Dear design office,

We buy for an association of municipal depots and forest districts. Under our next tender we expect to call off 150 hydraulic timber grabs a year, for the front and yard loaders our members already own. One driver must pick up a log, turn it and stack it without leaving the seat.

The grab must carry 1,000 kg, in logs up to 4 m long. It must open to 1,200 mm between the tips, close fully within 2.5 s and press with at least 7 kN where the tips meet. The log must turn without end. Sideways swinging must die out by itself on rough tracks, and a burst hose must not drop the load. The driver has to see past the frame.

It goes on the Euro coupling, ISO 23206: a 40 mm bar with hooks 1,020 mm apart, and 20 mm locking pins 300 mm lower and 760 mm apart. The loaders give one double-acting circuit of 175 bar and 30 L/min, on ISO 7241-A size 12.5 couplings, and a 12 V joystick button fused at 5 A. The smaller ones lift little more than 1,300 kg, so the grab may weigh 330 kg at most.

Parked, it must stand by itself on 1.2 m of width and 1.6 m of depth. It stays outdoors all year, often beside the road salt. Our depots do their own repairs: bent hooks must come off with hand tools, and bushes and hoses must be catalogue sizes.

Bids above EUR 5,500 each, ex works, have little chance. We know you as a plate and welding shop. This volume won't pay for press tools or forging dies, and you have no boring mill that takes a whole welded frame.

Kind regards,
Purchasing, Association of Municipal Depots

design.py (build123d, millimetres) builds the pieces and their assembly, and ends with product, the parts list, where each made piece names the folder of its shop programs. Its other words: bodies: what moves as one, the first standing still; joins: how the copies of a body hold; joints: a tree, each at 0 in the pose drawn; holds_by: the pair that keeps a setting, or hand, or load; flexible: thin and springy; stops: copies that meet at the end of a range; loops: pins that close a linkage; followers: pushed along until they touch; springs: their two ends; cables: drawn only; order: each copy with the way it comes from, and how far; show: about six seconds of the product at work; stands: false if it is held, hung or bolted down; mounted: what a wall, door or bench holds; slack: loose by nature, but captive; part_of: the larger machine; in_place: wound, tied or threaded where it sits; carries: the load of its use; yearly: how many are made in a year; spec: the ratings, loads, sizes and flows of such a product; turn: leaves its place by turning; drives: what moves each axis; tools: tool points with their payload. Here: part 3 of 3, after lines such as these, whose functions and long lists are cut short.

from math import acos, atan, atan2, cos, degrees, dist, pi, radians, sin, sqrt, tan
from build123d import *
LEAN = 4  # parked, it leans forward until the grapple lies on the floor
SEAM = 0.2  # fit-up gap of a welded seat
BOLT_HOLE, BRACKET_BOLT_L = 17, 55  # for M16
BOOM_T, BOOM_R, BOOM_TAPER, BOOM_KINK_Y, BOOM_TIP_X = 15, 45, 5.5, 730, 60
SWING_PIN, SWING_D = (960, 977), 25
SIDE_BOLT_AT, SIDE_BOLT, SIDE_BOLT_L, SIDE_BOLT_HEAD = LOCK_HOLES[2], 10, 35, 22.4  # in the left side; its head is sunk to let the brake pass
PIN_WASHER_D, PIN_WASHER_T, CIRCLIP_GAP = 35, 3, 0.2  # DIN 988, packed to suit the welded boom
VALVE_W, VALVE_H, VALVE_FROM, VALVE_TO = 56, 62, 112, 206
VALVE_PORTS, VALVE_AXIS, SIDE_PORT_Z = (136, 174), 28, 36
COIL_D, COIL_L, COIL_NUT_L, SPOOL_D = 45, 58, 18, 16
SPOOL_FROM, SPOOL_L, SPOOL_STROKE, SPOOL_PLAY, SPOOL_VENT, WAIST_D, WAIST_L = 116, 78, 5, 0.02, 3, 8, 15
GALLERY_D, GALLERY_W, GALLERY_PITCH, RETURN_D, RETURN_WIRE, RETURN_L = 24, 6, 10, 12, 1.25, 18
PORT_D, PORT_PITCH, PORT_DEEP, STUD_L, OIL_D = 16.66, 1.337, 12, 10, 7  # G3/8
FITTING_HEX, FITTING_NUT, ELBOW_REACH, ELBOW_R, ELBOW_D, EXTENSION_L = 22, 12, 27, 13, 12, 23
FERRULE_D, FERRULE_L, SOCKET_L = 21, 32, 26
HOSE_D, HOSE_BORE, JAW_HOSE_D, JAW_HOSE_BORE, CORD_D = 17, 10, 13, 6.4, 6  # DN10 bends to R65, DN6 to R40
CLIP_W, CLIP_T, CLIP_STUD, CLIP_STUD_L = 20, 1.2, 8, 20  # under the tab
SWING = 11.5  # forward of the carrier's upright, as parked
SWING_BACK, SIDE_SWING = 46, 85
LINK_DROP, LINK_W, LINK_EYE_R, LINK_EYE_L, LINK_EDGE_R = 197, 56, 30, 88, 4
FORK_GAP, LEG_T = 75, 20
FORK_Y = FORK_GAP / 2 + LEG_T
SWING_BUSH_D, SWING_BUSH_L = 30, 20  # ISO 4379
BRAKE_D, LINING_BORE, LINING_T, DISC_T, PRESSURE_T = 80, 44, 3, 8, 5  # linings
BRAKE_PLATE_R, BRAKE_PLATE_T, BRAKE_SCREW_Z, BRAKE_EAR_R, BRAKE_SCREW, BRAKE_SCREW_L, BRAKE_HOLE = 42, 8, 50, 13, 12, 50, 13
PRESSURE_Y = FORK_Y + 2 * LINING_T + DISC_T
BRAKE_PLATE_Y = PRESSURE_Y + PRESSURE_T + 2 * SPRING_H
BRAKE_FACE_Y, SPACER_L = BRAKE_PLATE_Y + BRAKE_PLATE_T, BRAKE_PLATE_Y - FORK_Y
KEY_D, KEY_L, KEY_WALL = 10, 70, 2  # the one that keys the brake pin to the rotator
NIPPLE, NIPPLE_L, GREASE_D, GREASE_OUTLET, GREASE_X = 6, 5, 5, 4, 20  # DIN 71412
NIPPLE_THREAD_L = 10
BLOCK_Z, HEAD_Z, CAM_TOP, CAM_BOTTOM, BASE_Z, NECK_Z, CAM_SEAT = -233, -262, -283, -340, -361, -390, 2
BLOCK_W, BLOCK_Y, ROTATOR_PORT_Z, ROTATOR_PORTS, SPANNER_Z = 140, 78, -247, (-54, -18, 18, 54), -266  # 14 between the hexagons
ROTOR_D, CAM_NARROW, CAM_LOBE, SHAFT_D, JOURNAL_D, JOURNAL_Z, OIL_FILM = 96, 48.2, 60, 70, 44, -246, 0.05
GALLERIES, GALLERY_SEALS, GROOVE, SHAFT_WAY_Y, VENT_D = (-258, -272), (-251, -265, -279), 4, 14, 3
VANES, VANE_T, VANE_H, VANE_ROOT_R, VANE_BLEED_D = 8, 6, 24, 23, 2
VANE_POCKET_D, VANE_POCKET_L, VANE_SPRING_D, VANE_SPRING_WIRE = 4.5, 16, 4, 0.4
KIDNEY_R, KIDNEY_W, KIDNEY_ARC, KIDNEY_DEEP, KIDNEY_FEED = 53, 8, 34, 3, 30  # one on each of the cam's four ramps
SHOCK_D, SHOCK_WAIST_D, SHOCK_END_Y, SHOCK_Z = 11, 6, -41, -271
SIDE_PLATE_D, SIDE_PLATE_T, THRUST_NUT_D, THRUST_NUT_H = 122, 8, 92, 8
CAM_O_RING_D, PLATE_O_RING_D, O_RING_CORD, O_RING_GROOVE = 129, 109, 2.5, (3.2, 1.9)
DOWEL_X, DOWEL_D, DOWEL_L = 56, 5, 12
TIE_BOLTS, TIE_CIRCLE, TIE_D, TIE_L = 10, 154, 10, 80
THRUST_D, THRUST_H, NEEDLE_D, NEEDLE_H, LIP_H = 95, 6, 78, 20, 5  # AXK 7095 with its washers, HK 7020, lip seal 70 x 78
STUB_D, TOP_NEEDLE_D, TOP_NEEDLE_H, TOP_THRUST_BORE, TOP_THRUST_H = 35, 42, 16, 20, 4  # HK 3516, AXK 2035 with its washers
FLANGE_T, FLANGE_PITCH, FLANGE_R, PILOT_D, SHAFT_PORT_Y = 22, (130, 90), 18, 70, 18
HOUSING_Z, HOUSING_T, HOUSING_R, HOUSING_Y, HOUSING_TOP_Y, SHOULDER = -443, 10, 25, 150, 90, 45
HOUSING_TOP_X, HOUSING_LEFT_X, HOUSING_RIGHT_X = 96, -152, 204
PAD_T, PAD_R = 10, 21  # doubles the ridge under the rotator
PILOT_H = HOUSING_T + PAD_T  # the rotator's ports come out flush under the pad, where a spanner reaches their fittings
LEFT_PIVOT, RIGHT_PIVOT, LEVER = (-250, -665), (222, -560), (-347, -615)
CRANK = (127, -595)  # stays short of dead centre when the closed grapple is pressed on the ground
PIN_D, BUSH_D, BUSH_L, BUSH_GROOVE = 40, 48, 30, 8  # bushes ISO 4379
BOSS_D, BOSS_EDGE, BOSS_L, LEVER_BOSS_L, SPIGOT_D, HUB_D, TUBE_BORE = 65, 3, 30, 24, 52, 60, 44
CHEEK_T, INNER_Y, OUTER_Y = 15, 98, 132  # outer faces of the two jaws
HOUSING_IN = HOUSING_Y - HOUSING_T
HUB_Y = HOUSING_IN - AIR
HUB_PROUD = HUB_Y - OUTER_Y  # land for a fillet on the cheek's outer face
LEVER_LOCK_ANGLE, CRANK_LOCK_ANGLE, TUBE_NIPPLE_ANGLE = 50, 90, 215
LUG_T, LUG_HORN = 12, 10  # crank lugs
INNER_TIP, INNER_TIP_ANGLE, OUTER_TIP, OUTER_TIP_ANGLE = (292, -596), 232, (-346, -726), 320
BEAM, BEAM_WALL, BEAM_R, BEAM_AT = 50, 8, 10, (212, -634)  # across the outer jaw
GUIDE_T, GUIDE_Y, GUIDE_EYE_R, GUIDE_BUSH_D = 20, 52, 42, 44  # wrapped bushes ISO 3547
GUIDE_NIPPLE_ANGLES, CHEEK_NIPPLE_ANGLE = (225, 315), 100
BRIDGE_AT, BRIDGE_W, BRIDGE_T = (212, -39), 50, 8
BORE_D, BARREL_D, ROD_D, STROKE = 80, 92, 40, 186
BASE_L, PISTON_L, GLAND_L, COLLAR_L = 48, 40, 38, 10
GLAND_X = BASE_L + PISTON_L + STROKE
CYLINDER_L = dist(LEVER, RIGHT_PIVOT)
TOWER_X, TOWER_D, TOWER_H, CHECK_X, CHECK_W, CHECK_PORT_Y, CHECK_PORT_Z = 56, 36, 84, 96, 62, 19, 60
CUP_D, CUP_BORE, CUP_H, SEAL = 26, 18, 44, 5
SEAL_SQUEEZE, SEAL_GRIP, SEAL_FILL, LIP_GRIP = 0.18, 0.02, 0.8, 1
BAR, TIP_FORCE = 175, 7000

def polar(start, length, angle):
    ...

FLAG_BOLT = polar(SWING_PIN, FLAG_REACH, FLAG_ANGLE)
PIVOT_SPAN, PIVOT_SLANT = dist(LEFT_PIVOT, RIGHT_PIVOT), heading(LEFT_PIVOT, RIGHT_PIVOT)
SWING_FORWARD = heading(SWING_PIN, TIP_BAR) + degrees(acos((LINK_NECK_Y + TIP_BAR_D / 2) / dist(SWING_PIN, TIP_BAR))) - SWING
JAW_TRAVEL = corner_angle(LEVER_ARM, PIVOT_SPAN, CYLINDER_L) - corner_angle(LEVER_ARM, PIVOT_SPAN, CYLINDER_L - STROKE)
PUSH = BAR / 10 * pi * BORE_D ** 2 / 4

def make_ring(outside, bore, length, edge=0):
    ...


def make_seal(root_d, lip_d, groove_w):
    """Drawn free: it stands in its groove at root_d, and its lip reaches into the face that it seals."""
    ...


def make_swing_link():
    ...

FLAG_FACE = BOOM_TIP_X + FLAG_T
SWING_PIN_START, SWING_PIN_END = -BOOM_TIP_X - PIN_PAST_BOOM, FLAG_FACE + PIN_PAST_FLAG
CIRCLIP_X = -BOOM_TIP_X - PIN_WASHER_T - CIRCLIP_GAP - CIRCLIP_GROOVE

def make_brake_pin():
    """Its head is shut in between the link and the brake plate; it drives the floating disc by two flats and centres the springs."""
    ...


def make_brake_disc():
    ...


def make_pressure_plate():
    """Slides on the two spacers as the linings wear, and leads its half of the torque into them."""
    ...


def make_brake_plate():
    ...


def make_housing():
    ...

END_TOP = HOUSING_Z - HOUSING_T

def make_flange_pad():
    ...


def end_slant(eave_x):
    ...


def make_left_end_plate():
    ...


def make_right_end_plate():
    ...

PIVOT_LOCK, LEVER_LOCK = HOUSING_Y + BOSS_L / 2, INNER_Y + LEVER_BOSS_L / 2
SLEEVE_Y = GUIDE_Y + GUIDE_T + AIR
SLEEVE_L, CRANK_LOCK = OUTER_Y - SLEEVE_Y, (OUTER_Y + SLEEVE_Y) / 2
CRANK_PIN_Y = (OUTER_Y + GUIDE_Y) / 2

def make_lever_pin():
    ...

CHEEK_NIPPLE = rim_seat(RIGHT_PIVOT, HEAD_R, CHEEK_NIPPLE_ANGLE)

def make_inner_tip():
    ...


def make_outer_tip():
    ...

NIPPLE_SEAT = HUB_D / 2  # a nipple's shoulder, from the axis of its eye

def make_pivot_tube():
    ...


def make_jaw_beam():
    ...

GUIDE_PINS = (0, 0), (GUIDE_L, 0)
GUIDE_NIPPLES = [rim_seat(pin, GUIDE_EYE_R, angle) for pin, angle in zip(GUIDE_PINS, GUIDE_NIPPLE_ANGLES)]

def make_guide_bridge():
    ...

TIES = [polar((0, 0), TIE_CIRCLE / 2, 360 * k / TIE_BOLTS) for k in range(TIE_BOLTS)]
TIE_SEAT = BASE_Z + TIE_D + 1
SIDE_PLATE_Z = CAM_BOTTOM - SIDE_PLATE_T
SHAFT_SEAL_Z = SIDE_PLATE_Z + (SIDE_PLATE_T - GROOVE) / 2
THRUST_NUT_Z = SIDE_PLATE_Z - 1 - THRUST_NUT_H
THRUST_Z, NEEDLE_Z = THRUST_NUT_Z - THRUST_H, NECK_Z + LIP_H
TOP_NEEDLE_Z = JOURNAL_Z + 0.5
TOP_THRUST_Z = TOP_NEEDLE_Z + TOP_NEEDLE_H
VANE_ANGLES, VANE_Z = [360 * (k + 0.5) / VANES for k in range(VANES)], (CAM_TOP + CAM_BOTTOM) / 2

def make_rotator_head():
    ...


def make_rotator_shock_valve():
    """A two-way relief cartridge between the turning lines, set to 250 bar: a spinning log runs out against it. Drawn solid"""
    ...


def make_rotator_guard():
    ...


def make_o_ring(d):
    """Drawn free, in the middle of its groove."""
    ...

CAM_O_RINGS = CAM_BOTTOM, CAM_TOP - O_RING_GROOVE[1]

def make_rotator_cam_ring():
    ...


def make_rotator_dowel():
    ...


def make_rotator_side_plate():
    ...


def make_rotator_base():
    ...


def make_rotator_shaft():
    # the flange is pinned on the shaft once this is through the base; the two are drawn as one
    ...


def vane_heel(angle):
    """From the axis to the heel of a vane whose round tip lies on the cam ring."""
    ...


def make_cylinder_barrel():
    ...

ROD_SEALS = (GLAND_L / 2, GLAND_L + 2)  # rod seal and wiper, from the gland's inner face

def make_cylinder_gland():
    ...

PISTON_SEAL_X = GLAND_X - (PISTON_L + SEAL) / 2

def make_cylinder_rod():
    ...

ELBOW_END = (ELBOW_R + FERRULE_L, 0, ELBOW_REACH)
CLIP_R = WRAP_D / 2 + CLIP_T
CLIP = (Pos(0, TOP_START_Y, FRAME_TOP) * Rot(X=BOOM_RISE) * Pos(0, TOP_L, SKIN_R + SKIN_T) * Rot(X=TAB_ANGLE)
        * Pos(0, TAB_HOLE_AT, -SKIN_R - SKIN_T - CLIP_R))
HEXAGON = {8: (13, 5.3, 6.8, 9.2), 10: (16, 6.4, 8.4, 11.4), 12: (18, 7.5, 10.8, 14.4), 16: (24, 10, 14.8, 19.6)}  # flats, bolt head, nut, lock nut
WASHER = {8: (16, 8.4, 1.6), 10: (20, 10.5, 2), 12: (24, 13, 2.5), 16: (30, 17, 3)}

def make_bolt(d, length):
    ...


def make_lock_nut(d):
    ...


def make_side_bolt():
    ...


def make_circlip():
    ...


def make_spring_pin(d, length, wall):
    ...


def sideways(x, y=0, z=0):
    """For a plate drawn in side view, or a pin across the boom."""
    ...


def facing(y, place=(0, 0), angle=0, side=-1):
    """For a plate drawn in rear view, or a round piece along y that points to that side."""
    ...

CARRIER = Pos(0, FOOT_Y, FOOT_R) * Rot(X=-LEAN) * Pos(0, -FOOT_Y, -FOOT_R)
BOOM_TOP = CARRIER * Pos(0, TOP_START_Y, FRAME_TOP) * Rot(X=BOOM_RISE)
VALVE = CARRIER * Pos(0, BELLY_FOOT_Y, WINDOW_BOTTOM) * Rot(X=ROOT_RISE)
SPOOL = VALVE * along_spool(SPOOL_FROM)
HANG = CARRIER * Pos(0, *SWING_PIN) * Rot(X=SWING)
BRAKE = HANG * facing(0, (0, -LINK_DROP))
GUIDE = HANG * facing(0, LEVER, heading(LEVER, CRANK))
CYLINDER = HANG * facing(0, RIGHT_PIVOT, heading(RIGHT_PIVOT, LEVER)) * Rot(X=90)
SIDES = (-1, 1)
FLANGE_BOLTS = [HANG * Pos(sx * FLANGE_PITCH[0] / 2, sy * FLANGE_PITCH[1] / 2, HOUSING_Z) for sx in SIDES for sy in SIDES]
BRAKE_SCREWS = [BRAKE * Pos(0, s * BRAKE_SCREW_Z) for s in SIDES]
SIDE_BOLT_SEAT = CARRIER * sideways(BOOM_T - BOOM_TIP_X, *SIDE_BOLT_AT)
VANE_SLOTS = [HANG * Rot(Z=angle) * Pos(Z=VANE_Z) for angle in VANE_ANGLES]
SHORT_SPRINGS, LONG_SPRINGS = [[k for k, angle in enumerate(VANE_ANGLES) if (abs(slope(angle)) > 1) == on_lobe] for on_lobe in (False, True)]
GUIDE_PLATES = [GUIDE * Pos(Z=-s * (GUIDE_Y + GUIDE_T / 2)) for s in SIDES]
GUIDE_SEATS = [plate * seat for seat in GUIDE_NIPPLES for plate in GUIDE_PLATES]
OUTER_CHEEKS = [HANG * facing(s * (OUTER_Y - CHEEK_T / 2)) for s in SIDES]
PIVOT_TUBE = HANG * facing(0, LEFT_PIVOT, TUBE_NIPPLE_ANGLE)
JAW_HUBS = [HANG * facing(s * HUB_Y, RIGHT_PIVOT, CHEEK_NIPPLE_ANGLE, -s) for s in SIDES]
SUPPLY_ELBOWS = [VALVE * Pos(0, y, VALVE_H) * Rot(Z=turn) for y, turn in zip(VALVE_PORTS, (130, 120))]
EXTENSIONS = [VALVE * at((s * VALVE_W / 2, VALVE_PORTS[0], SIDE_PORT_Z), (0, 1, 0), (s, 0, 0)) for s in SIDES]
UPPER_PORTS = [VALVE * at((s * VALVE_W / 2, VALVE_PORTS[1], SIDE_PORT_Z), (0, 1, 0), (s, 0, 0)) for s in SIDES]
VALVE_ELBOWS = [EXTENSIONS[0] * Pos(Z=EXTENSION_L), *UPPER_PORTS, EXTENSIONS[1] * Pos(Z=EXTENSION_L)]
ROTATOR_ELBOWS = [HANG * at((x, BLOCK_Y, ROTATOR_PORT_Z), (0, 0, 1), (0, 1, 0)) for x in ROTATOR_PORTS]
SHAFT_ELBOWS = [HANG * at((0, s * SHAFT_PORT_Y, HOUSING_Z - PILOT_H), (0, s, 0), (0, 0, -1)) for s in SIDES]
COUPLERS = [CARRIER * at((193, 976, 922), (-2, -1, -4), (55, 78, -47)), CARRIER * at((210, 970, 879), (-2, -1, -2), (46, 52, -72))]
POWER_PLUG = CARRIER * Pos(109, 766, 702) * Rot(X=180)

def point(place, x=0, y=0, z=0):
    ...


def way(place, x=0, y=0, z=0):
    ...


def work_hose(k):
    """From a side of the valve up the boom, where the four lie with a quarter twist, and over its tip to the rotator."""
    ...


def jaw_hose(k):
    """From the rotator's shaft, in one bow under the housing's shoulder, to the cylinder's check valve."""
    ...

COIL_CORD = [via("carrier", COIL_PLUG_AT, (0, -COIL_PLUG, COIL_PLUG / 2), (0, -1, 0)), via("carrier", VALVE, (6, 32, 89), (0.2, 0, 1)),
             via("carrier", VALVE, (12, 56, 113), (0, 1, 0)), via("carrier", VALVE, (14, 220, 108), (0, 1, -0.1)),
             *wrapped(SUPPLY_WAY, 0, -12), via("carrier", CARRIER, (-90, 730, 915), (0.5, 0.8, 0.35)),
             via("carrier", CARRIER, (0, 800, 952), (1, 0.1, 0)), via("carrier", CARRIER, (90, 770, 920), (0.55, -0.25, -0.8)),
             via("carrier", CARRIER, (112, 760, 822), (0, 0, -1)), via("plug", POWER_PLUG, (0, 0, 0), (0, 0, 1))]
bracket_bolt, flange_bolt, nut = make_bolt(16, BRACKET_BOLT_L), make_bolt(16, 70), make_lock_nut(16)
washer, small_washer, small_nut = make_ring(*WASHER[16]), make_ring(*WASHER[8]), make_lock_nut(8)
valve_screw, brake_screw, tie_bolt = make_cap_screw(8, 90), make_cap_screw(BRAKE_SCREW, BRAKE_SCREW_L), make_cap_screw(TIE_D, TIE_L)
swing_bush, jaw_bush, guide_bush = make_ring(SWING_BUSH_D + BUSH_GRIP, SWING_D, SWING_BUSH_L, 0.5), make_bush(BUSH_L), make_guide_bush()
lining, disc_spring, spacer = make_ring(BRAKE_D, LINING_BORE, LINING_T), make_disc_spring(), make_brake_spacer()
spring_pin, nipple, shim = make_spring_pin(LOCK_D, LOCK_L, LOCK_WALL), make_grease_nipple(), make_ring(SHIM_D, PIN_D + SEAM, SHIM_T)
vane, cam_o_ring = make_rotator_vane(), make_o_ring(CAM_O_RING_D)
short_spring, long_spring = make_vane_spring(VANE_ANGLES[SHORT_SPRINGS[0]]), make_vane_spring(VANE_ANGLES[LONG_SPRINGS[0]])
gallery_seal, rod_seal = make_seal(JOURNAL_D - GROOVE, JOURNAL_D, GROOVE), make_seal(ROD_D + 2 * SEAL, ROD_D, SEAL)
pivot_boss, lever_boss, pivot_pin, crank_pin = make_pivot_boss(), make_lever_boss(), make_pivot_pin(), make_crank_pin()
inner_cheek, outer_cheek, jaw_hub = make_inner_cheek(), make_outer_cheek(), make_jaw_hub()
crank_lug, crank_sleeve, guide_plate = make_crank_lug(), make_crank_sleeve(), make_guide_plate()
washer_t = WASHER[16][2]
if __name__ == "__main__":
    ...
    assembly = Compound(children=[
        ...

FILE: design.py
        CARRIER * sideways(BOOM_TIP_X - BOOM_T, *FLAG_BOLT) * Rot(X=180) * make_bolt(12, 45),  # Flag bolt-1
        CARRIER * sideways(FLAG_FACE, *FLAG_BOLT) * make_ring(*WASHER[12]),  # Washer M12-1
        CARRIER * sideways(FLAG_FACE + WASHER[12][2], *FLAG_BOLT) * make_lock_nut(12),  # Nut M12-1
        CARRIER * sideways(-BOOM_TIP_X - PIN_WASHER_T, *SWING_PIN) * make_ring(PIN_WASHER_D, SWING_D + SEAM, PIN_WASHER_T),  # Pin washer-1
        CARRIER * sideways(CIRCLIP_X, *SWING_PIN) * make_circlip(),  # Circlip-1
        SIDE_BOLT_SEAT * make_side_bolt(),  # Side bolt-1
        SIDE_BOLT_SEAT * Pos(Z=-BOOM_T) * Rot(X=180) * make_ring(*WASHER[SIDE_BOLT]),  # Washer M10-1
        SIDE_BOLT_SEAT * Pos(Z=-BOOM_T - WASHER[SIDE_BOLT][2]) * Rot(X=180) * make_lock_nut(SIDE_BOLT),  # Nut M10-1
        HANG * make_swing_link(),  # Swing link-1
        *[HANG * sideways(x) * swing_bush for x in (-LINK_EYE_L / 2, LINK_EYE_L / 2 - SWING_BUSH_L)],  # Swing bush
        *[BRAKE * Pos(Z=z) * swing_bush for z in (FORK_GAP / 2, -FORK_Y)],  # Fork bush
        BRAKE * make_brake_pin(),  # Brake pin-1
        BRAKE * Pos(Z=FORK_Y + LINING_T) * make_brake_disc(),  # Brake disc-1
        *[BRAKE * Pos(Z=z) * lining for z in (FORK_Y, PRESSURE_Y - LINING_T)],  # Brake lining
        BRAKE * Pos(Z=PRESSURE_Y) * make_pressure_plate(),  # Pressure plate-1
        *[BRAKE * place * disc_spring for place in (Pos(Z=PRESSURE_Y + PRESSURE_T), Pos(Z=BRAKE_PLATE_Y) * Rot(X=180))],  # Disc spring
        *[place * Pos(Z=FORK_Y) * spacer for place in BRAKE_SCREWS],  # Brake spacer
        BRAKE * Pos(Z=BRAKE_PLATE_Y) * make_brake_plate(),  # Brake plate-1
        *[place * Pos(Z=BRAKE_FACE_Y) * brake_screw for place in BRAKE_SCREWS],  # Brake screw
        HANG * make_rotator_head(),  # Rotator head-1
        HANG * make_rotator_guard(),  # Rotator guard-1
        HANG * make_rotator_cam_ring(),  # Rotator cam ring-1
        HANG * make_rotator_base(),  # Rotator base-1
        *[HANG * Pos(*place, TIE_SEAT) * Rot(X=180) * tie_bolt for place in TIES],  # Rotator tie
        HANG * Pos(DOWEL_X, 0, CAM_TOP) * make_rotator_dowel(),  # Rotator dowel-1
        HANG * facing(SHOCK_END_Y, (0, SHOCK_Z)) * make_rotator_shock_valve(),  # Rotator shock valve-1
        HANG * Pos(Z=SIDE_PLATE_Z) * make_rotator_side_plate(),  # Rotator side plate-1
        HANG * Pos(Z=SIDE_PLATE_Z) * make_o_ring(PLATE_O_RING_D),  # Rotator plate O-ring-1
        *[HANG * Pos(Z=z) * cam_o_ring for z in CAM_O_RINGS],  # Rotator cam O-ring
        HANG * Pos(Z=THRUST_Z) * make_ring(THRUST_D, SHAFT_D, THRUST_H, 0.5),  # Rotator thrust bearing-1
        HANG * Pos(Z=NEEDLE_Z) * make_ring(NEEDLE_D, SHAFT_D, NEEDLE_H, 0.5),  # Rotator needle bearing-1
        HANG * Pos(Z=TOP_THRUST_Z) * make_ring(STUB_D, TOP_THRUST_BORE, TOP_THRUST_H, 0.5),  # Rotator top thrust bearing-1
        HANG * Pos(Z=TOP_NEEDLE_Z) * make_ring(TOP_NEEDLE_D, STUB_D, TOP_NEEDLE_H, 0.5),  # Rotator top needle bearing-1
        HANG * Pos(Z=NECK_Z) * make_ring(NEEDLE_D, SHAFT_D - LIP_GRIP, LIP_H, 1),  # Rotator lip seal-1
        HANG * make_rotator_shaft(),  # Rotator shaft-1
        HANG * Pos(Z=THRUST_NUT_Z) * make_ring(THRUST_NUT_D, SHAFT_D - 2 * OIL_FILM, THRUST_NUT_H, 0.5),  # Rotator thrust nut-1
        HANG * Pos(Z=SHAFT_SEAL_Z) * make_seal(SHAFT_D - GROOVE, SHAFT_D, GROOVE),  # Rotator shaft seal-1
        *[slot * Pos(X=vane_heel(angle)) * vane for slot, angle in zip(VANE_SLOTS, VANE_ANGLES)],  # Rotator vane
        *[VANE_SLOTS[k] * sideways(VANE_ROOT_R) * short_spring for k in SHORT_SPRINGS],  # Rotator pressed spring
        *[VANE_SLOTS[k] * sideways(VANE_ROOT_R) * long_spring for k in LONG_SPRINGS],  # Rotator extended spring
        *[HANG * Pos(Z=z - GROOVE / 2) * gallery_seal for z in GALLERY_SEALS],  # Rotator gallery seal
        HANG * Pos(Z=END_TOP) * make_housing(),  # Housing-1
        HANG * Pos(Z=END_TOP) * make_flange_pad(),  # Flange pad-1
        HANG * Pos(-HOUSING_TOP_X, 0, END_TOP) * Rot(Z=90) * Rot(X=-end_slant(HOUSING_LEFT_X)) * make_left_end_plate(),  # Left end plate-1
        HANG * Pos(HOUSING_TOP_X, 0, END_TOP) * Rot(Z=-90) * Rot(X=-end_slant(HOUSING_RIGHT_X)) * make_right_end_plate(),  # Right end plate-1
        *[HANG * facing(s * HOUSING_Y, place, PIVOT_SLANT, s) * pivot_boss for place in (LEFT_PIVOT, RIGHT_PIVOT) for s in SIDES],  # Pivot boss
        *[HANG * facing(0, place, PIVOT_SLANT, 1) * pivot_pin for place in (LEFT_PIVOT, RIGHT_PIVOT)],  # Pivot pin
        *[HANG * facing(s * HOUSING_IN, place, 0, -s) * shim for place in (LEFT_PIVOT, RIGHT_PIVOT) for s in SIDES],  # Jaw shim
        *[HANG * facing(s * SLEEVE_Y, place, 0, -s) * shim for place in (LEVER, CRANK) for s in SIDES],  # Jaw shim
        *[place * Pos(Z=-HOUSING_T - PAD_T - washer_t) * Rot(X=180) * flange_bolt for place in FLANGE_BOLTS],  # Flange bolt
        *[place * Pos(Z=z) * washer for z in (-HOUSING_T - PAD_T - washer_t, FLANGE_T) for place in FLANGE_BOLTS],  # Washer M16
        *[place * Pos(Z=FLANGE_T + washer_t) * nut for place in FLANGE_BOLTS],  # Nut M16
        *[HANG * facing(s * (INNER_Y - CHEEK_T / 2)) * inner_cheek for s in SIDES],  # Inner cheek
        HANG * facing(0, INNER_TIP, INNER_TIP_ANGLE) * Rot(X=-90) * make_inner_tip(),  # Inner tip-1
        PIVOT_TUBE * make_pivot_tube(),  # Pivot tube-1
        *[HANG * facing(s * INNER_Y, LEVER, LEVER_LOCK_ANGLE, s) * lever_boss for s in SIDES],  # Lever boss
        HANG * facing(0, LEVER, LEVER_LOCK_ANGLE, 1) * make_lever_pin(),  # Lever pin-1
        *[place * outer_cheek for place in OUTER_CHEEKS],  # Outer cheek
        HANG * facing(0, OUTER_TIP, OUTER_TIP_ANGLE) * Rot(X=90) * make_outer_tip(),  # Outer tip-1
        HANG * facing(0, BEAM_AT) * make_jaw_beam(),  # Jaw beam-1
        *[place * jaw_hub for place in JAW_HUBS],  # Jaw hub
        *[HANG * facing(s * (SLEEVE_Y + HUB_PROUD + LUG_T / 2)) * crank_lug for s in SIDES],  # Crank lug
        *[HANG * facing(s * SLEEVE_Y, CRANK, CRANK_LOCK_ANGLE, s) * crank_sleeve for s in SIDES],  # Crank sleeve
        *[HANG * facing(s * CRANK_PIN_Y, CRANK, CRANK_LOCK_ANGLE, s) * crank_pin for s in SIDES],  # Crank pin
        *[place * guide_plate for place in GUIDE_PLATES],  # Guide plate
        GUIDE * Pos(*BRIDGE_AT) * Rot(X=-90) * make_guide_bridge(),  # Guide bridge-1
        *[plate * Pos(*pin, -GUIDE_T / 2) * Rot(Z=angle) * guide_bush for pin, angle in zip(GUIDE_PINS, GUIDE_NIPPLE_ANGLES) for plate in GUIDE_PLATES],  # Guide bush
        *[place * jaw_bush for place in [PIVOT_TUBE * Pos(Z=HUB_Y - BUSH_L), PIVOT_TUBE * Pos(Z=-HUB_Y), *JAW_HUBS]],  # Jaw bush
        CYLINDER * make_cylinder_barrel(),  # Cylinder barrel-1
        CYLINDER * sideways(GLAND_X) * make_cylinder_gland(),  # Cylinder gland-1
        *[CYLINDER * sideways(GLAND_X + x) * rod_seal for x in ROD_SEALS],  # Cylinder rod seal
        CYLINDER * make_cylinder_rod(),  # Cylinder rod-1
        CYLINDER * sideways(PISTON_SEAL_X) * make_seal(BORE_D - 2 * SEAL, BORE_D, SEAL),  # Cylinder piston seal-1
        *[HANG * facing(s * PIVOT_LOCK, place, PIVOT_SLANT) * spring_pin for place in (LEFT_PIVOT, RIGHT_PIVOT) for s in SIDES],  # Spring pin
        *[HANG * facing(s * LEVER_LOCK, LEVER, LEVER_LOCK_ANGLE) * spring_pin for s in SIDES],  # Spring pin

        *[HANG * facing(s * CRANK_LOCK, CRANK, CRANK_LOCK_ANGLE) * spring_pin for s in SIDES],  # Spring pin
        BRAKE * make_spring_pin(KEY_D, KEY_L, KEY_WALL),  # Brake spring pin-1
        CARRIER * sideways(SWING_PIN_END, *SWING_PIN) * nipple,  # Grease nipple-1
        *[place * nipple for place in [PIVOT_TUBE * sideways(NIPPLE_SEAT), *GUIDE_SEATS]],  # Grease nipple
        *[CYLINDER * Pos(x, 0, NIPPLE_SEAT) * nipple for x in (0, CYLINDER_L)],  # Grease nipple
        *[place * CHEEK_NIPPLE * nipple for place in OUTER_CHEEKS],  # Grease nipple
    ])


# ---- Product
def on_grapple(place):
    return point(HANG, place[0], 0, place[1])


def copies(name, first=1, last=None):
    return [f"{name}-{k}" for k in range(first, (last or first) + 1)]


def one_each(*names):
    return [f"{name}-1" for name in names]


def two_each(*names):
    return [f"{name}-{k}" for name in names for k in (1, 2)]


def made(names, finish, material="structural steel S355", **more):
    return {name: {"folder": name.lower().replace(" ", "_"), "material": material, "finish": finish, **more} for name in names}


def thread(d, pitch, start, along, length, male=False):
    return {"male": male, "d": d, "pitch": pitch, "from": list(start), "to": list(Vector(start) + Vector(along) * length)}


def port(start, along):
    return thread(PORT_D, PORT_PITCH, start, along, PORT_DEEP)


def cup_thread(x):
    return thread(NIPPLE, 1, (x, 0, NIPPLE_SEAT), (0, 0, -1), NIPPLE_THREAD_L)


def rim_thread(seat):
    return thread(NIPPLE, 1, point(seat), way(seat, z=-1), NIPPLE_THREAD_L)


def put(names, place=None, direction=(0, 0, 1), travel=100):
    step = {"put": [names] if isinstance(names, str) else names}
    return step if place is None else {**step, "from": way(place, *direction), "travel": travel}


def steer(names, place, *moves):
    return {"put": names, "path": [list((place * Pos(move)).position - place.position) for move in moves]}


def from_both_sides(name, first=1, travel=80, inward=1):
    return [put(f"{name}-{first + k}", HANG, (0, s * inward, 0), travel) for k, s in enumerate(SIDES)]


def welds(name, *others):
    return [[name, other, "weld"] for other in others]


def mouth(elbow):
    return point(elbow * Pos(ELBOW_END), -SOCKET_L)


def oil(inlet, outlet, **valve):
    return {"of": "hydraulic oil", "bar": BAR, "in": inlet, "out": outlet, **valve}


ZINC, BLUE, YELLOW, BLACK = "zinc steel", "#0d47b5 paint", "#d99a16 paint", "#1b1c1f paint"
ROTATOR = "hydraulic vane-motor rotator, 4.5 t, endless, flange output, with port restrictors, shock valve and hose guard"
RAM = f"hydraulic cylinder {BORE_D}/{ROD_D} x {STROKE}, double acting, 250 bar, with pilot-operated check valve"
SELECTOR = "6/2 solenoid changeover valve G3/8, 250 bar, 50 L/min, coil 12 V 42 W, with plug"
HOSE = "hydraulic hose SAE 100R19 DN10, steel-braided, 280 bar"
STUD = [thread(PORT_D, PORT_PITCH, (0, 0, 0), (0, 0, -1), STUD_L, True)]
STATOR = [*[f"Rotator {name}-1" for name in ("head", "guard", "cam ring", "base", "dowel", "shock valve", "side plate", "plate O-ring", "thrust bearing",
                                             "needle bearing", "top thrust bearing", "top needle bearing", "lip seal")],
          *two_each("Rotator cam O-ring"), *copies("Rotator tie", 1, TIE_BOLTS)]
VANE_SPRINGS = {k: f"Rotator {name} spring-{n}" for name, slots in (("pressed", SHORT_SPRINGS), ("extended", LONG_SPRINGS)) for n, k in enumerate(slots, 1)}
ROTOR = [*one_each("Rotator shaft", "Rotator thrust nut", "Rotator shaft seal"), *copies("Rotator gallery seal", 1, 3), *VANE_SPRINGS.values()]
VANE_COPIES = copies("Rotator vane", 1, VANES)
BARREL = ["Cylinder barrel-1", "Cylinder gland-1", *two_each("Cylinder rod seal")]
ROD = one_each("Cylinder rod", "Cylinder piston seal")
BOOM_SIDES, TUBES = one_each("Right boom side", "Left boom side"), one_each("Upper tube", "Lower tube")
SUPPLY_HOSES = one_each("Supply hose A", "Supply hose B")
ALONG_LOG = way(HANG, y=1)

product = {
    "name": "Front-loader timber grab, 1200 mm",
    "yearly": 150,
    "part_of": "front loader",
    "pieces": {
        **made(["Upper tube", "Lower tube", "Foot", "Foot gusset", "Right boom side", "Left boom side", "Boom top", "Boom belly",
                "Boom gusset", "Tip bar", "Pin flag"], ZINC),
        **made(["Right panel", "Left panel", "Slot rim"], ZINC, "mild steel S235"),
        **made(["Bracket plate", "Right hook rib", "Left hook rib", "Hook doubler", "Housing", "Flange pad", "Left end plate", "Right end plate", "Pivot boss"], BLUE),
        **made(["Inner cheek", "Lever boss", "Jaw beam", "Jaw hub", "Crank lug", "Crank sleeve"], YELLOW),
        **made(["Outer cheek"], YELLOW, threads=[rim_thread(CHEEK_NIPPLE)]),
        **made(["Pivot tube"], YELLOW, threads=[thread(NIPPLE, 1, (NIPPLE_SEAT, 0, 0), (-1, 0, 0), (HUB_D - BUSH_D) / 2)]),
        **made(["Inner tip", "Outer tip"], YELLOW, "wear steel 450 HB"),
        **made(["Guide bridge", "Brake plate", "Pressure plate"], BLACK),
        **made(["Guide plate"], BLACK, threads=[rim_thread(seat) for seat in GUIDE_NIPPLES]),
        **made(["Brake spacer"], ZINC),
        **made(["Swing link"], BLACK, "alloy steel 42CrMo4",
               threads=[thread(BRAKE_SCREW, 1.75, (0, -FORK_Y, s * BRAKE_SCREW_Z - LINK_DROP), (0, 1, 0), LEG_T) for s in SIDES]),
        **made(["Swing pin"], ZINC, "case-hardening steel 16MnCr5", threads=[thread(NIPPLE, 1, (0, 0, SWING_PIN_END), (0, 0, -1), NIPPLE_THREAD_L)]),
        **made(["Brake pin"], "blackened steel", "case-hardening steel 16MnCr5"),
        **made(["Brake disc"], "stainless steel", "stainless steel 420"),
        **made(["Pivot pin"], BLUE, "alloy steel 42CrMo4"),
        **made(["Lever pin", "Crank pin"], YELLOW, "alloy steel 42CrMo4"),
        "Bracket bolt": {"bought": "ISO4017 M16x55", "finish": ZINC},
        "Flange bolt": {"bought": "ISO4017 M16x70", "finish": ZINC},
        "Flag bolt": {"bought": "ISO4017 M12x45", "finish": ZINC},
        "Valve screw": {"bought": "ISO4762 M8x90", "finish": ZINC},
        "Brake screw": {"bought": "ISO4762 M12x50", "finish": ZINC},  # drawn to 70 N m on the spacers: 32 kN each, against the springs' 3.3
        "Side bolt": {"bought": "ISO10642 M10x35", "finish": ZINC},
        "Pin washer": {"bought": "shim washers DIN 988 25 x 35, a pack of 3 (1 to 5 to suit)", "material": "steel", "finish": ZINC},
        "Circlip": {"bought": "circlip DIN 471 25 x 1.2", "material": "stainless spring steel 301", "finish": "stainless steel", "flexible": True},
        "Jaw shim": {"bought": "shim washers 40 x 60 for loader pins, a pack of 2.5 (0 to 5.5 to suit)", "material": "steel", "finish": "steel"},
        **{f"Washer M{d}": {"bought": f"ISO7089 M{d}", "finish": ZINC} for d in WASHER},
        **{f"Nut M{d}": {"bought": f"ISO7040 M{d}", "finish": ZINC} for d in HEXAGON},
        "Swing bush": {"bought": "plain bush ISO 4379 25 x 30 x 20", "material": "phosphor bronze", "finish": "bronze"},
        # these two run dry, so that no grease reaches the brake
        "Fork bush": {"bought": "self-lubricating bronze and graphite bush 25 x 30 x 20", "material": "phosphor bronze", "finish": "bronze"},
        "Jaw bush": {"bought": "plain bush ISO 4379 40 x 48 x 30, grease holes and groove to ISO 12128", "material": "phosphor bronze", "finish": "bronze"},
        "Guide bush": {"bought": "wrapped bronze bush ISO 3547 40 x 44 x 20, with grease hole and pockets", "material": "phosphor bronze", "finish": "bronze"},
        "Spring pin": {"bought": "spring pin ISO 8752 8 x 60", "material": "spring steel", "finish": "blackened steel"},
        "Brake spring pin": {"bought": "spring pin ISO 8752 10 x 70", "material": "spring steel", "finish": "blackened steel"},
        "Disc spring": {"bought": "disc spring DIN 2093 C80", "material": "spring steel", "finish": "blackened steel"},
        "Brake lining": {"bought": "friction lining ring 80 x 44 x 3", "material": "phenolic laminate", "finish": "dark grey plastic"},
        "Grease nipple": {"bought": "grease nipple DIN 71412 A M6", "material": "steel", "finish": ZINC,
                          "threads": [thread(NIPPLE, 1, (0, 0, 0), (0, 0, -1), NIPPLE_L, True)]},
        **{f"Rotator {name}": {"bought": ROTATOR, "material": material, "finish": finish, "grams": grams} for name, material, finish, grams in [
            ("guard", "steel", BLACK, 2200), ("cam ring", "steel", BLACK, 2600), ("base", "ductile iron", BLACK, 3600),
            ("tie", "steel", "blackened steel", 60), ("dowel", "steel", "steel", 2), ("shock valve", "steel", "blackened steel", 30),
            ("side plate", "steel", "steel", 480), ("thrust nut", "steel", "steel", 175), ("vane", "steel", "steel", 60),
            ("thrust bearing", "steel", "steel", 110), ("needle bearing", "steel", "steel", 95),
            ("top thrust bearing", "steel", "steel", 15), ("top needle bearing", "steel", "steel", 35),
            ("pressed spring", "spring steel", "steel", 0.3), ("extended spring", "spring steel", "steel", 0.3),  # one spring, 36 long when free
            ("cam O-ring", "rubber NBR", "black rubber", 2.5), ("plate O-ring", "rubber NBR", "black rubber", 2),
            ("lip seal", "rubber NBR", "black rubber", 12), ("gallery seal", "TPU", "black rubber", 1), ("shaft seal", "TPU", "black rubber", 2)]},
        "Rotator head": {"bought": ROTATOR, "material": "steel", "finish": BLACK, "grams": 10600,
                         "threads": [port((x, BLOCK_Y, ROTATOR_PORT_Z), (0, -1, 0)) for x in ROTATOR_PORTS]},
        "Rotator shaft": {"bought": ROTATOR, "material": "steel", "finish": BLACK, "grams": 9850,
                          "threads": [port((0, s * SHAFT_PORT_Y, HOUSING_Z - PILOT_H), (0, 0, 1)) for s in SIDES]},
        "Cylinder barrel": {"bought": RAM, "material": "steel", "finish": BLACK, "grams": 7600,
                            "threads": [*[port((CHECK_X, s * CHECK_PORT_Y, CHECK_PORT_Z), (-1, 0, 0)) for s in SIDES], cup_thread(0),
                                        thread(BORE_D, 2, (GLAND_X + GLAND_L, 0, 0), (-1, 0, 0), GLAND_L - 2 * SEAL)]},
        "Cylinder gland": {"bought": RAM, "material": "ductile iron", "finish": BLACK, "grams": 1300,
                           "threads": [thread(BORE_D, 2, (0, 0, GLAND_L), (0, 0, -1), GLAND_L - 2 * SEAL, True)]},
        "Cylinder rod": {"bought": RAM, "material": "steel", "finish": "blackened steel", "grams": 5400, "threads": [cup_thread(CYLINDER_L)]},
        "Cylinder rod seal": {"bought": RAM, "material": "TPU", "finish": "black rubber", "grams": 4},
        "Cylinder piston seal": {"bought": RAM, "material": "TPU", "finish": "black rubber", "grams": 7},
        "Changeover valve": {"bought": SELECTOR, "material": "cast iron", "finish": ZINC, "grams": 2900,
                             "threads": [*[port((0, y, VALVE_H), (0, 0, -1)) for y in VALVE_PORTS],
                                         thread(SPOOL_D, 1, (0, VALVE_FROM - COIL_L, VALVE_AXIS), (0, -1, 0), STUD_L, True),
                                         *[port((s * VALVE_W / 2, y, SIDE_PORT_Z), (-s, 0, 0)) for y in VALVE_PORTS for s in SIDES]]},
        "Coil cap": {"bought": SELECTOR, "material": "PA6", "finish": "black plastic", "grams": 20,
                     "threads": [thread(SPOOL_D, 1, (0, 0, 0), (0, 0, 1), PORT_DEEP)]},
        "Valve spool": {"bought": SELECTOR, "material": "steel", "finish": "steel", "grams": 85},
        "Valve spring": {"bought": SELECTOR, "material": "spring steel", "finish": "steel", "grams": 2},  # 28 long when free
        "Coil plug": {"bought": SELECTOR, "material": "PA6", "finish": "dark grey plastic", "grams": 25},
        "Hose elbow": {"bought": "crimped hose fitting DN10, 90 degrees, swivel G3/8", "material": "steel", "finish": ZINC, "threads": STUD},
        "Jaw elbow": {"bought": "crimped hose fitting DN6, 90 degrees, swivel G3/8", "material": "steel", "finish": ZINC, "threads": STUD},
        "Port extension": {"bought": "hydraulic extension G3/8 x 23", "material": "steel", "finish": ZINC,
                           "threads": [*STUD, port((0, 0, EXTENSION_L), (0, 0, -1))]},
        "Coupler plug": {"bought": "hydraulic plug ISO 7241-A 12.5 on its hose fitting", "material": "steel", "finish": ZINC, "grams": 280},
        "Dust cap": {"bought": "dust cap for ISO 7241-A 12.5", "material": "TPE", "finish": "#e8622d plastic", "grams": 15},
        "Power plug": {"bought": "two-pole vehicle plug 12 V 16 A", "material": "PA6", "finish": "black plastic", "grams": 60},
        **{f"Supply hose {line}": {"bought": HOSE, "material": "rubber NBR", "finish": "black rubber", "grams": 520} for line in "AB"},
        "Bundle clip": {"bought": "hose clip 52 x 20 with M8 stud", "material": "steel", "finish": ZINC,
                        "threads": [thread(CLIP_STUD, 1.25, (0, 0, CLIP_R), (0, 0, 1), CLIP_STUD_L, True)]},
        "Supply wrap": {"bought": "spiral hose wrap 46 mm", "material": "HDPE", "finish": "black plastic", "flexible": True},
        "Tip wrap": {"bought": "spiral hose wrap 52 mm", "material": "HDPE", "finish": "black plastic", "flexible": True},
    },
    "bodies": {
        "carrier": [],
        "link": [*one_each("Swing link", "Brake plate", "Pressure plate"),
                 *two_each("Swing bush", "Fork bush", "Brake lining", "Disc spring", "Brake spacer", "Brake screw")],
        "rotator": [*STATOR, *one_each("Brake pin", "Brake disc", "Brake spring pin"), *copies("Hose elbow", 7, 10)],
        "housing": [*ROTOR, *one_each("Housing", "Flange pad", "Left end plate", "Right end plate"), *copies("Pivot boss", 1, 4), *two_each("Pivot pin"),
                    *copies("Spring pin", 1, 4), *copies("Jaw shim", 1, 4), *copies("Flange bolt", 1, 4), *copies("Washer M16", 17, 24),
                    *copies("Nut M16", 9, 12), *two_each("Jaw elbow")],
        **{f"vane {k}": [vane] for k, vane in enumerate(VANE_COPIES, 1)},
        "inner jaw": [*two_each("Inner cheek", "Lever boss", "Jaw bush"), *one_each("Inner tip", "Pivot tube", "Lever pin"),
                      *copies("Spring pin", 5, 6), *copies("Jaw shim", 5, 6), "Grease nipple-2"],
        "outer jaw": [*two_each("Outer cheek", "Jaw hub", "Crank lug", "Crank sleeve", "Crank pin"), *one_each("Outer tip", "Jaw beam"),
                      *copies("Jaw bush", 3, 4), *copies("Spring pin", 7, 8), *copies("Jaw shim", 7, 8), *copies("Grease nipple", 9, 10)],
        "guide link": [*two_each("Guide plate"), "Guide bridge-1", *copies("Guide bush", 1, 4), *copies("Grease nipple", 3, 6)],
        "barrel": [*BARREL, *copies("Jaw elbow", 3, 4), "Grease nipple-7"],
        "rod": [*ROD, "Grease nipple-8"],
        "spool": ["Valve spool-1"],
        "plug": ["Power plug-1"],
    },
    # MAG fillet welds throughout; their beads aren't drawn
    "joins": [
        *welds("Swing pin-1", "Pin flag-1"), ["Circlip-1", "Swing pin-1", "snap"],
        *[join for name in ("Boom top-1", "Boom belly-1", "Tip bar-1", *TUBES) for join in welds(name, *BOOM_SIDES)],
        *welds("Boom top-1", "Slot rim-1", "Upper tube-1"), *welds("Lower tube-1", "Boom belly-1", *two_each("Foot", "Foot gusset")),
        *welds("Right panel-1", *TUBES), *welds("Left panel-1", *TUBES),
        *[join for k in range(4) for join in welds(f"Boom gusset-{k + 1}", TUBES[k // 2], BOOM_SIDES[k % 2])],
        *[join for k, rib in ((1, "Right hook rib-1"), (2, "Left hook rib-1")) for join in [
            *welds(f"Foot-{k}", f"Foot gusset-{k}"), *welds(rib, f"Bracket plate-{k}", f"Hook doubler-{k}"), *welds(f"Hook doubler-{k}", f"Bracket plate-{k}")]],
        *welds("Housing-1", "Flange pad-1", "Left end plate-1", "Right end plate-1", *copies("Pivot boss", 1, 4)),
        *[join for k in (1, 2) for join in [
            *welds(f"Inner cheek-{k}", "Inner tip-1", "Pivot tube-1", f"Lever boss-{k}"),
            *welds(f"Outer cheek-{k}", "Outer tip-1", "Jaw beam-1", f"Jaw hub-{k}", f"Crank sleeve-{k}"),
            *welds(f"Crank lug-{k}", "Jaw beam-1", f"Crank sleeve-{k}"),
            *welds(f"Guide plate-{k}", "Guide bridge-1")]],
        *[[bush, "Swing link-1", "press"] for bush in two_each("Swing bush", "Fork bush")],
        *[[bush, seat, "press"] for bush, seat in zip(copies("Jaw bush", 1, 4) + copies("Guide bush", 1, 4),
                                                      ["Pivot tube-1"] * 2 + two_each("Jaw hub") + two_each("Guide plate") * 2)],
        *[[pin, seat, "press"] for pin, seat in zip(copies("Spring pin", 1, 8), [*copies("Pivot boss", 1, 4), *two_each("Lever boss", "Crank sleeve")])],
        ["Brake spring pin-1", "Rotator head-1", "press"],
        *[[f"Dust cap-{k}", f"Coupler plug-{k}", "press"] for k in (1, 2)], ["Cylinder piston seal-1", "Cylinder rod-1", "press"],
        *[[f"{fitting}-{k}", hose, "crimp"] for k, hose in enumerate(SUPPLY_HOSES, 1) for fitting in ("Hose elbow", "Coupler plug")],
        *[[hose, "Supply wrap-1", "tie"] for hose in SUPPLY_HOSES], ["Bundle clip-1", "Tip wrap-1", "clamp"],
        ["Brake lining-1", "Swing link-1", "glue"], ["Brake lining-2", "Pressure plate-1", "glue"],
    ],
    "joints": [
        {"name": "swing", "type": "hinge", "on": "carrier", "moves": "link", "at": point(HANG), "axis": [1, 0, 0],
         "range": [-SWING_BACK, SWING_FORWARD], "holds_by": "load"},
        # The brake only damps this swing: the load draws the grapple back toward plumb. 6.6 kN on two linings at a radius of 32 and a
        # friction of 0.38 give 160 N m, and still 125 with 1 mm worn off each. The range is so wide that a log dragged sideways draws
        # the grapple into line and loads no stop; if the grapple falls over, both legs land flat on the rotator, 68 from the pin.
        {"name": "side swing", "type": "hinge", "on": "link", "moves": "rotator", "at": point(BRAKE), "axis": ALONG_LOG,
         "range": [-SIDE_SWING, SIDE_SWING], "holds_by": "load"},
        {"name": "rotate", "type": "hinge", "on": "rotator", "moves": "housing", "at": point(HANG, z=CAM_BOTTOM), "axis": way(HANG, z=1)},
        # The stroke turns the inner jaw by 117 degrees and, through the guide link, the outer by 134: 1213 between the tips.
        # These four hinges have no stops of their own: the ends of the stroke are theirs. Where the tips meet, each presses with 8 kN.
        {"name": "inner jaw", "type": "hinge", "on": "housing", "moves": "inner jaw", "at": on_grapple(LEFT_PIVOT), "axis": ALONG_LOG},
        {"name": "outer jaw", "type": "hinge", "on": "housing", "moves": "outer jaw", "at": on_grapple(RIGHT_PIVOT), "axis": way(HANG, y=-1)},
        {"name": "guide link", "type": "hinge", "on": "inner jaw", "moves": "guide link", "at": on_grapple(LEVER), "axis": ALONG_LOG},
        {"name": "cylinder base", "type": "hinge", "on": "housing", "moves": "barrel", "at": on_grapple(RIGHT_PIVOT), "axis": ALONG_LOG},
        {"name": "stroke", "type": "slide", "on": "barrel", "moves": "rod", "at": point(CYLINDER, GLAND_X), "axis": way(CYLINDER, -1),
         "range": [0, STROKE]},
        # No axes of the grab: inside the rotator, springs and oil keep the vanes on the cam ring.
        *[{"name": f"vane {k}", "type": "slide", "on": "housing", "moves": f"vane {k}", "at": point(slot, vane_heel(angle)), "axis": way(slot, 1),
           "range": [vane_heel(end) - vane_heel(angle) for end in (0, 90)]} for k, (slot, angle) in enumerate(zip(VANE_SLOTS, VANE_ANGLES), 1)],
        # Nor is this one: the valve's own coil pushes its spool, and its spring returns it.
        {"name": "valve", "type": "slide", "on": "carrier", "moves": "spool", "at": point(SPOOL), "axis": way(VALVE, y=1), "range": [0, SPOOL_STROKE]},
        {"name": "dangling plug", "type": "hinge", "on": "carrier", "moves": "plug", "at": point(POWER_PLUG), "axis": way(POWER_PLUG, z=1), "slack": True},
    ],
    "loops": [{"between": ["guide link", "outer jaw"], "at": on_grapple(CRANK), "axis": ALONG_LOG},
              {"between": ["rod", "inner jaw"], "at": on_grapple(LEVER), "axis": ALONG_LOG}],
    "stops": [{"joint": "swing", "at": SWING_FORWARD, "between": ["Swing link-1", "Tip bar-1"]},
              {"joint": "swing", "at": -SWING_BACK, "between": ["Rotator head-1", "Right boom side-1"]},
              *[{"joint": "side swing", "at": s * SIDE_SWING, "between": ["Rotator head-1", "Swing link-1"]} for s in SIDES],
              {"joint": "stroke", "at": 0, "between": ["Cylinder rod-1", "Cylinder gland-1"]},
              {"joint": "stroke", "at": STROKE, "between": ["Cylinder rod-1", "Cylinder barrel-1"]},
              *[{"joint": "valve", "at": end, "between": ["Valve spool-1", "Changeover valve-1"]} for end in (0, SPOOL_STROKE)]],
    "followers": [{"joint": f"vane {k}", "between": [vane, "Rotator cam ring-1"], "toward": 1} for k, vane in enumerate(VANE_COPIES, 1)],
    "springs": [{"copy": "Valve spring-1", "from": ["carrier", point(SPOOL, z=SPOOL_L + RETURN_L)], "to": ["spool", point(SPOOL, z=SPOOL_L)]},
                *[{"copy": spring, "from": ["housing", point(VANE_SLOTS[k], VANE_ROOT_R)],
                   "to": [f"vane {k + 1}", point(VANE_SLOTS[k], vane_heel(VANE_ANGLES[k]) + VANE_POCKET_L)]} for k, spring in VANE_SPRINGS.items()]],
    # Rated is at the loader's 175 bar, peak at the 250 that the units bear. Rotator: 390 cm3 give 1090 N m less a sixth in losses; its
    # restrictors hold it to 25 rpm. Cylinder: 30 L/min push the rod out at 100 mm/s and close the jaws; it pulls with three quarters of its push.
    "drives": [{"joint": "rotate", "by": ["Rotator cam ring-1", "Rotator shaft-1"], "rated": 900, "peak": 1300, "speed": 150},
               {"joint": "stroke", "by": ["Cylinder barrel-1", "Cylinder rod-1"], "rated": round(PUSH, -3), "peak": round(PUSH * 250 / BAR, -3), "speed": 100}],
    # The log lies in both jaws; its place is given on the housing
    "tools": [{"on": "Housing-1", "at": on_grapple((0, -800)), "payload_kg": 1000}],
    # Oil: one double-acting loader circuit, 175 bar and 30 L/min, by two supply hoses to the 6/2 valve. From it, the left
    # two work hoses turn the rotator; the right two pass its rotary union and go on as jaw hoses to the cylinder.
    # Current: one rail, 12 V and 3.5 A from the loader's fused joystick button, by a cord of 2 x 1.5 mm2 to the valve's coil and back.
    # Coil off: rotator; coil on: jaws. There are no boards or sensors; centring the loader's valve stops both drives.
    "cables": [*[{"d": HOSE_D, "finish": "black rubber", "through": work_hose(k)} for k in range(4)],
               *[{"d": JAW_HOSE_D, "finish": "black rubber", "through": jaw_hose(k)} for k in range(2)],
               {"d": CORD_D, "finish": "black rubber", "through": COIL_CORD}],
    "order": [
        put("Left boom side-1"), put("Boom belly-1", CARRIER, (1, 0, 0), 250), put("Right boom side-1", CARRIER, (1, 0, 0)),
        put("Tip bar-1", CARRIER, (0, 1, 1)), put(TUBES, CARRIER, (0, -1, 0)), put("Boom top-1", BOOM_TOP), put("Slot rim-1", BOOM_TOP),
        put(["Boom gusset-1", "Boom gusset-3"], CARRIER, (1, 1, 0)), put(["Boom gusset-2", "Boom gusset-4"], CARRIER, (-1, 1, 0)),
        put(one_each("Right panel", "Left panel"), CARRIER, (0, -1, 0)),
        put(two_each("Foot"), CARRIER, (0, 0, -1)), put(two_each("Foot gusset"), CARRIER, (0, 1, 0)),
        *[step for k, s, rib in ((1, 1, "Right hook rib-1"), (2, -1, "Left hook rib-1")) for step in [
            {"group": f"bracket {k}", "steps": [put(f"Bracket plate-{k}"), put(rib, CARRIER, (0, -1, 0)), put(f"Hook doubler-{k}", CARRIER, (s, 0, 0))]},
            put(f"@bracket {k}", CARRIER, (0, -1, 0))]],
        *[step for first, s in zip((1, 5), SIDES) for name in ("Washer M16", "Bracket bolt") for step in [  # two through the tubes' open ends
            steer(copies(name, first, first + 1), CARRIER, (0, BRACKET_BOLT_L, 0), (s * 150, 0, 0)),
            put(copies(name, first + 2, first + 3), CARRIER, (0, 1, 0))]],
        put(copies("Washer M16", 9, 16), CARRIER, (0, -1, 0), 160), put(copies("Nut M16", 1, 8), CARRIER, (0, -1, 0), 160),
        {"group": "valve", "steps": [
            put(one_each("Changeover valve", "Valve spool", "Valve spring", "Coil cap", "Coil plug")),
            *[put(f"Hose elbow-{k + 4}", place) for k, place in enumerate(UPPER_PORTS)],
            *[put(f"Port extension-{k + 1}", place) for k, place in enumerate(EXTENSIONS)],
            put("Hose elbow-3", EXTENSIONS[0]), put("Hose elbow-6", EXTENSIONS[1])]},
        put("@valve", CARRIER, (0, -1, 0), 300), put(two_each("Valve screw"), VALVE, travel=270),
        put(two_each("Washer M8"), VALVE, (0, 0, -1)), put(two_each("Nut M8"), VALVE, (0, 0, -1)), put(two_each("Hose elbow"), VALVE, travel=160),
        {"group": "inner jaw", "steps": [
            put("Pivot tube-1"), *from_both_sides("Inner cheek"), put("Inner tip-1", HANG, (0, 0, 1)), *from_both_sides("Lever boss"),
            *from_both_sides("Jaw bush"), put("Grease nipple-2", PIVOT_TUBE, (1, 0, 0))]},
        {"group": "outer jaw", "steps": [
            put("Jaw beam-1"), put(two_each("Crank lug"), HANG, (-1, 0, 0)), *from_both_sides("Crank sleeve"), *from_both_sides("Outer cheek"),
            put("Outer tip-1", HANG, (0, 0, 1)), *from_both_sides("Jaw hub"), *from_both_sides("Jaw bush", 3),
            put(copies("Grease nipple", 9, 10), OUTER_CHEEKS[0] * CHEEK_NIPPLE, travel=40)]},
        {"group": "guide link", "steps": [
            put("Guide bridge-1"), *from_both_sides("Guide plate"), *from_both_sides("Guide bush"), *from_both_sides("Guide bush", 3),
            *[put(f"Grease nipple-{k + 3}", place, travel=40) for k, place in enumerate(GUIDE_SEATS)]]},
        {"group": "cylinder", "steps": [
            put(BARREL + ROD), put(copies("Grease nipple", 7, 8), CYLINDER), steer(copies("Jaw elbow", 3, 4), CYLINDER, (20, 0, 0), (0, 0, 60))]},
        {"group": "jaws", "steps": [
            put("@outer jaw"),
            {**put("@inner jaw", HANG, (-1, 0, 1), 600), "turn": {"at": on_grapple((20, -520)), "axis": ALONG_LOG, "angle": 50}},
            put("@guide link", HANG, travel=250), put(copies("Jaw shim", 5, 8), HANG, travel=150),
            *[step for k, s in enumerate(SIDES) for step in [put(f"Crank pin-{k + 1}", HANG, (0, s, 0))]], put(copies("Spring pin", 7, 8), HANG, travel=150),
            put("@cylinder", HANG, travel=250), put("Lever pin-1", HANG, (0, 1, 0), 300),
            put(copies("Spring pin", 5, 6), HANG * facing(0, LEVER, LEVER_LOCK_ANGLE), (1, 0, 0))]},
        {"group": "link", "steps": [
            put("Swing link-1"), put("Swing bush-1", HANG, (-1, 0, 0)), put("Swing bush-2", HANG, (1, 0, 0)), *from_both_sides("Fork bush"),
            put("Brake lining-1", BRAKE)]},
        {"group": "pressure plate", "steps": [put("Pressure plate-1"), put("Brake lining-2", BRAKE, (0, 0, -1))]},
        {"group": "grapple", "steps": [
            put("Housing-1"), put("Flange pad-1", HANG, (0, 0, -1), 350), put(one_each("Left end plate", "Right end plate"), HANG, (0, 0, -1), 350),
            *from_both_sides("Pivot boss"), *from_both_sides("Pivot boss", 3),
            put(STATOR + ROTOR + VANE_COPIES, HANG), put(copies("Washer M16", 17, 20), HANG, (0, 0, -1), 350), put(copies("Flange bolt", 1, 4), HANG, (0, 0, -1), 400),
            *[steer(copies(name, first + 2 * k, first + 2 * k + 1), HANG, (0, 0, 30), (s * 100, 0, 0))
              for name, first in (("Washer M16", 21), ("Nut M16", 9)) for k, s in enumerate(SIDES)],
            put(two_each("Jaw elbow"), HANG, (0, 0, -1), 350), steer(copies("Hose elbow", 7, 10), HANG, (0, STUD_L + 1, 0), (0, 0, 150)),
            put("@jaws", HANG, (0, 0, -1), 400), put(copies("Jaw shim", 1, 2), HANG, (-1, 0, 0)), put(copies("Jaw shim", 3, 4), HANG, (1, 0, 0)),
            put(two_each("Pivot pin"), HANG, (0, 1, 0), 400),
            put(copies("Spring pin", 1, 2), HANG * facing(0, LEFT_PIVOT, PIVOT_SLANT), (-1, 0, 0)),
            put(copies("Spring pin", 3, 4), HANG * facing(0, RIGHT_PIVOT, PIVOT_SLANT), (1, 0, 0)),
            put("@link", HANG, travel=150), put("Brake pin-1", BRAKE, travel=200), put("Brake spring pin-1", BRAKE, (1, 0, 0), 150),
            put("Brake disc-1", BRAKE), put("@pressure plate", BRAKE), put(two_each("Brake spacer"), BRAKE), put("Disc spring-1", BRAKE),
            put("Disc spring-2", BRAKE), put("Brake plate-1", BRAKE), put(two_each("Brake screw"), BRAKE)]},
        steer(["Side bolt-1"], CARRIER, (SIDE_BOLT_L + 5, 0, 0), (0, 60, -150)), put("Washer M10-1", CARRIER, (-1, 0, 0)), put("Nut M10-1", CARRIER, (-1, 0, 0)),
        put("@grapple", HANG, (0, 0, -1), 200),
        {"group": "swing pin", "steps": [put("Swing pin-1"), put("Pin flag-1", CARRIER, (1, 0, 0)), put("Grease nipple-1", CARRIER, (1, 0, 0))]},
        steer(["Flag bolt-1"], CARRIER, (-50, 0, 0), (0, -40, 150)),
        put("@swing pin", CARRIER, (1, 0, 0), 160), put("Washer M12-1", CARRIER, (1, 0, 0)), put("Nut M12-1", CARRIER, (1, 0, 0)),
        put("Pin washer-1", CARRIER, (-1, 0, 0)), put("Circlip-1", CARRIER, (-1, 0, 0)),
        # the hoses come with their ends crimped on, and the clip is closed last, round the wrap
        {"put": SUPPLY_HOSES, "in_place": "threaded"}, put("Power plug-1", CARRIER, (1, 0, 0), 300),
        *[put(f"{name}-{k + 1}", place, travel=40) for k, place in enumerate(COUPLERS) for name in ("Coupler plug", "Dust cap")],
        steer(["Bundle clip-1"], CARRIER * CLIP, (0, 0, -CLIP_STUD_L - 2), (0, 150, 0)), put("Nut M8-3", CARRIER * CLIP, travel=30),
        {"put": one_each("Supply wrap", "Tip wrap"), "in_place": "wound"},
    ],
    "show": [{"move": {"valve": SPOOL_STROKE}, "seconds": 0.1}, {"move": {"swing": LEAN - SWING, "stroke": STROKE}, "seconds": 1.5},
             {"move": {"valve": 0}, "seconds": 0.1}, {"move": {"rotate": 40}, "seconds": 0.6},
             {"move": {"valve": SPOOL_STROKE}, "seconds": 0.1}, {"move": {"stroke": 0}, "seconds": 1.9},
             {"move": {"valve": 0}, "seconds": 0.1}, {"move": {"swing": 12, "side swing": 14, "rotate": 140}, "seconds": 0.9},
             {"move": {"swing": -12, "side swing": -10, "rotate": 250}, "seconds": 0.9},
             {"move": {"swing": 0, "side swing": 0, "rotate": 360}, "seconds": 0.9}],
    "stands": False,
    "mounted": [*one_each("Right hook rib", "Left hook rib"), *two_each("Hook doubler")],
    "carries": [{"on": two_each("Inner cheek", "Outer cheek"), "newtons": 10000}],
    "spec": {"grams": 290000, "volts": 12, "watts": 42,
             "work": [{"drive": "stroke", "by": "fluid", "out": "inner jaw", "travel": round(JAW_TRAVEL), "rated": round(PUSH, -3),
                       "newtons": round(TIP_FORCE * dist(LEFT_PIVOT, INNER_TIP), -5)}],
             "flows": [*[oil(mouth(SUPPLY_ELBOWS[k]), mouth(VALVE_ELBOWS[side]), open={"valve": at_work}, shut={"valve": SPOOL_STROKE - at_work})
                         for k in (0, 1) for side, at_work in ((k, 0), (3 - k, SPOOL_STROKE))],
                       *[oil(mouth(ROTATOR_ELBOWS[k + 1]), mouth(SHAFT_ELBOWS[k])) for k in (0, 1)],
                       *[oil(mouth(ROTATOR_ELBOWS[k]), point(HANG, *polar((0, 0), KIDNEY_R, ramp), CAM_TOP + KIDNEY_DEEP / 2))
                         for k, ramp in ((3, 225), (0, 315))]]},
}
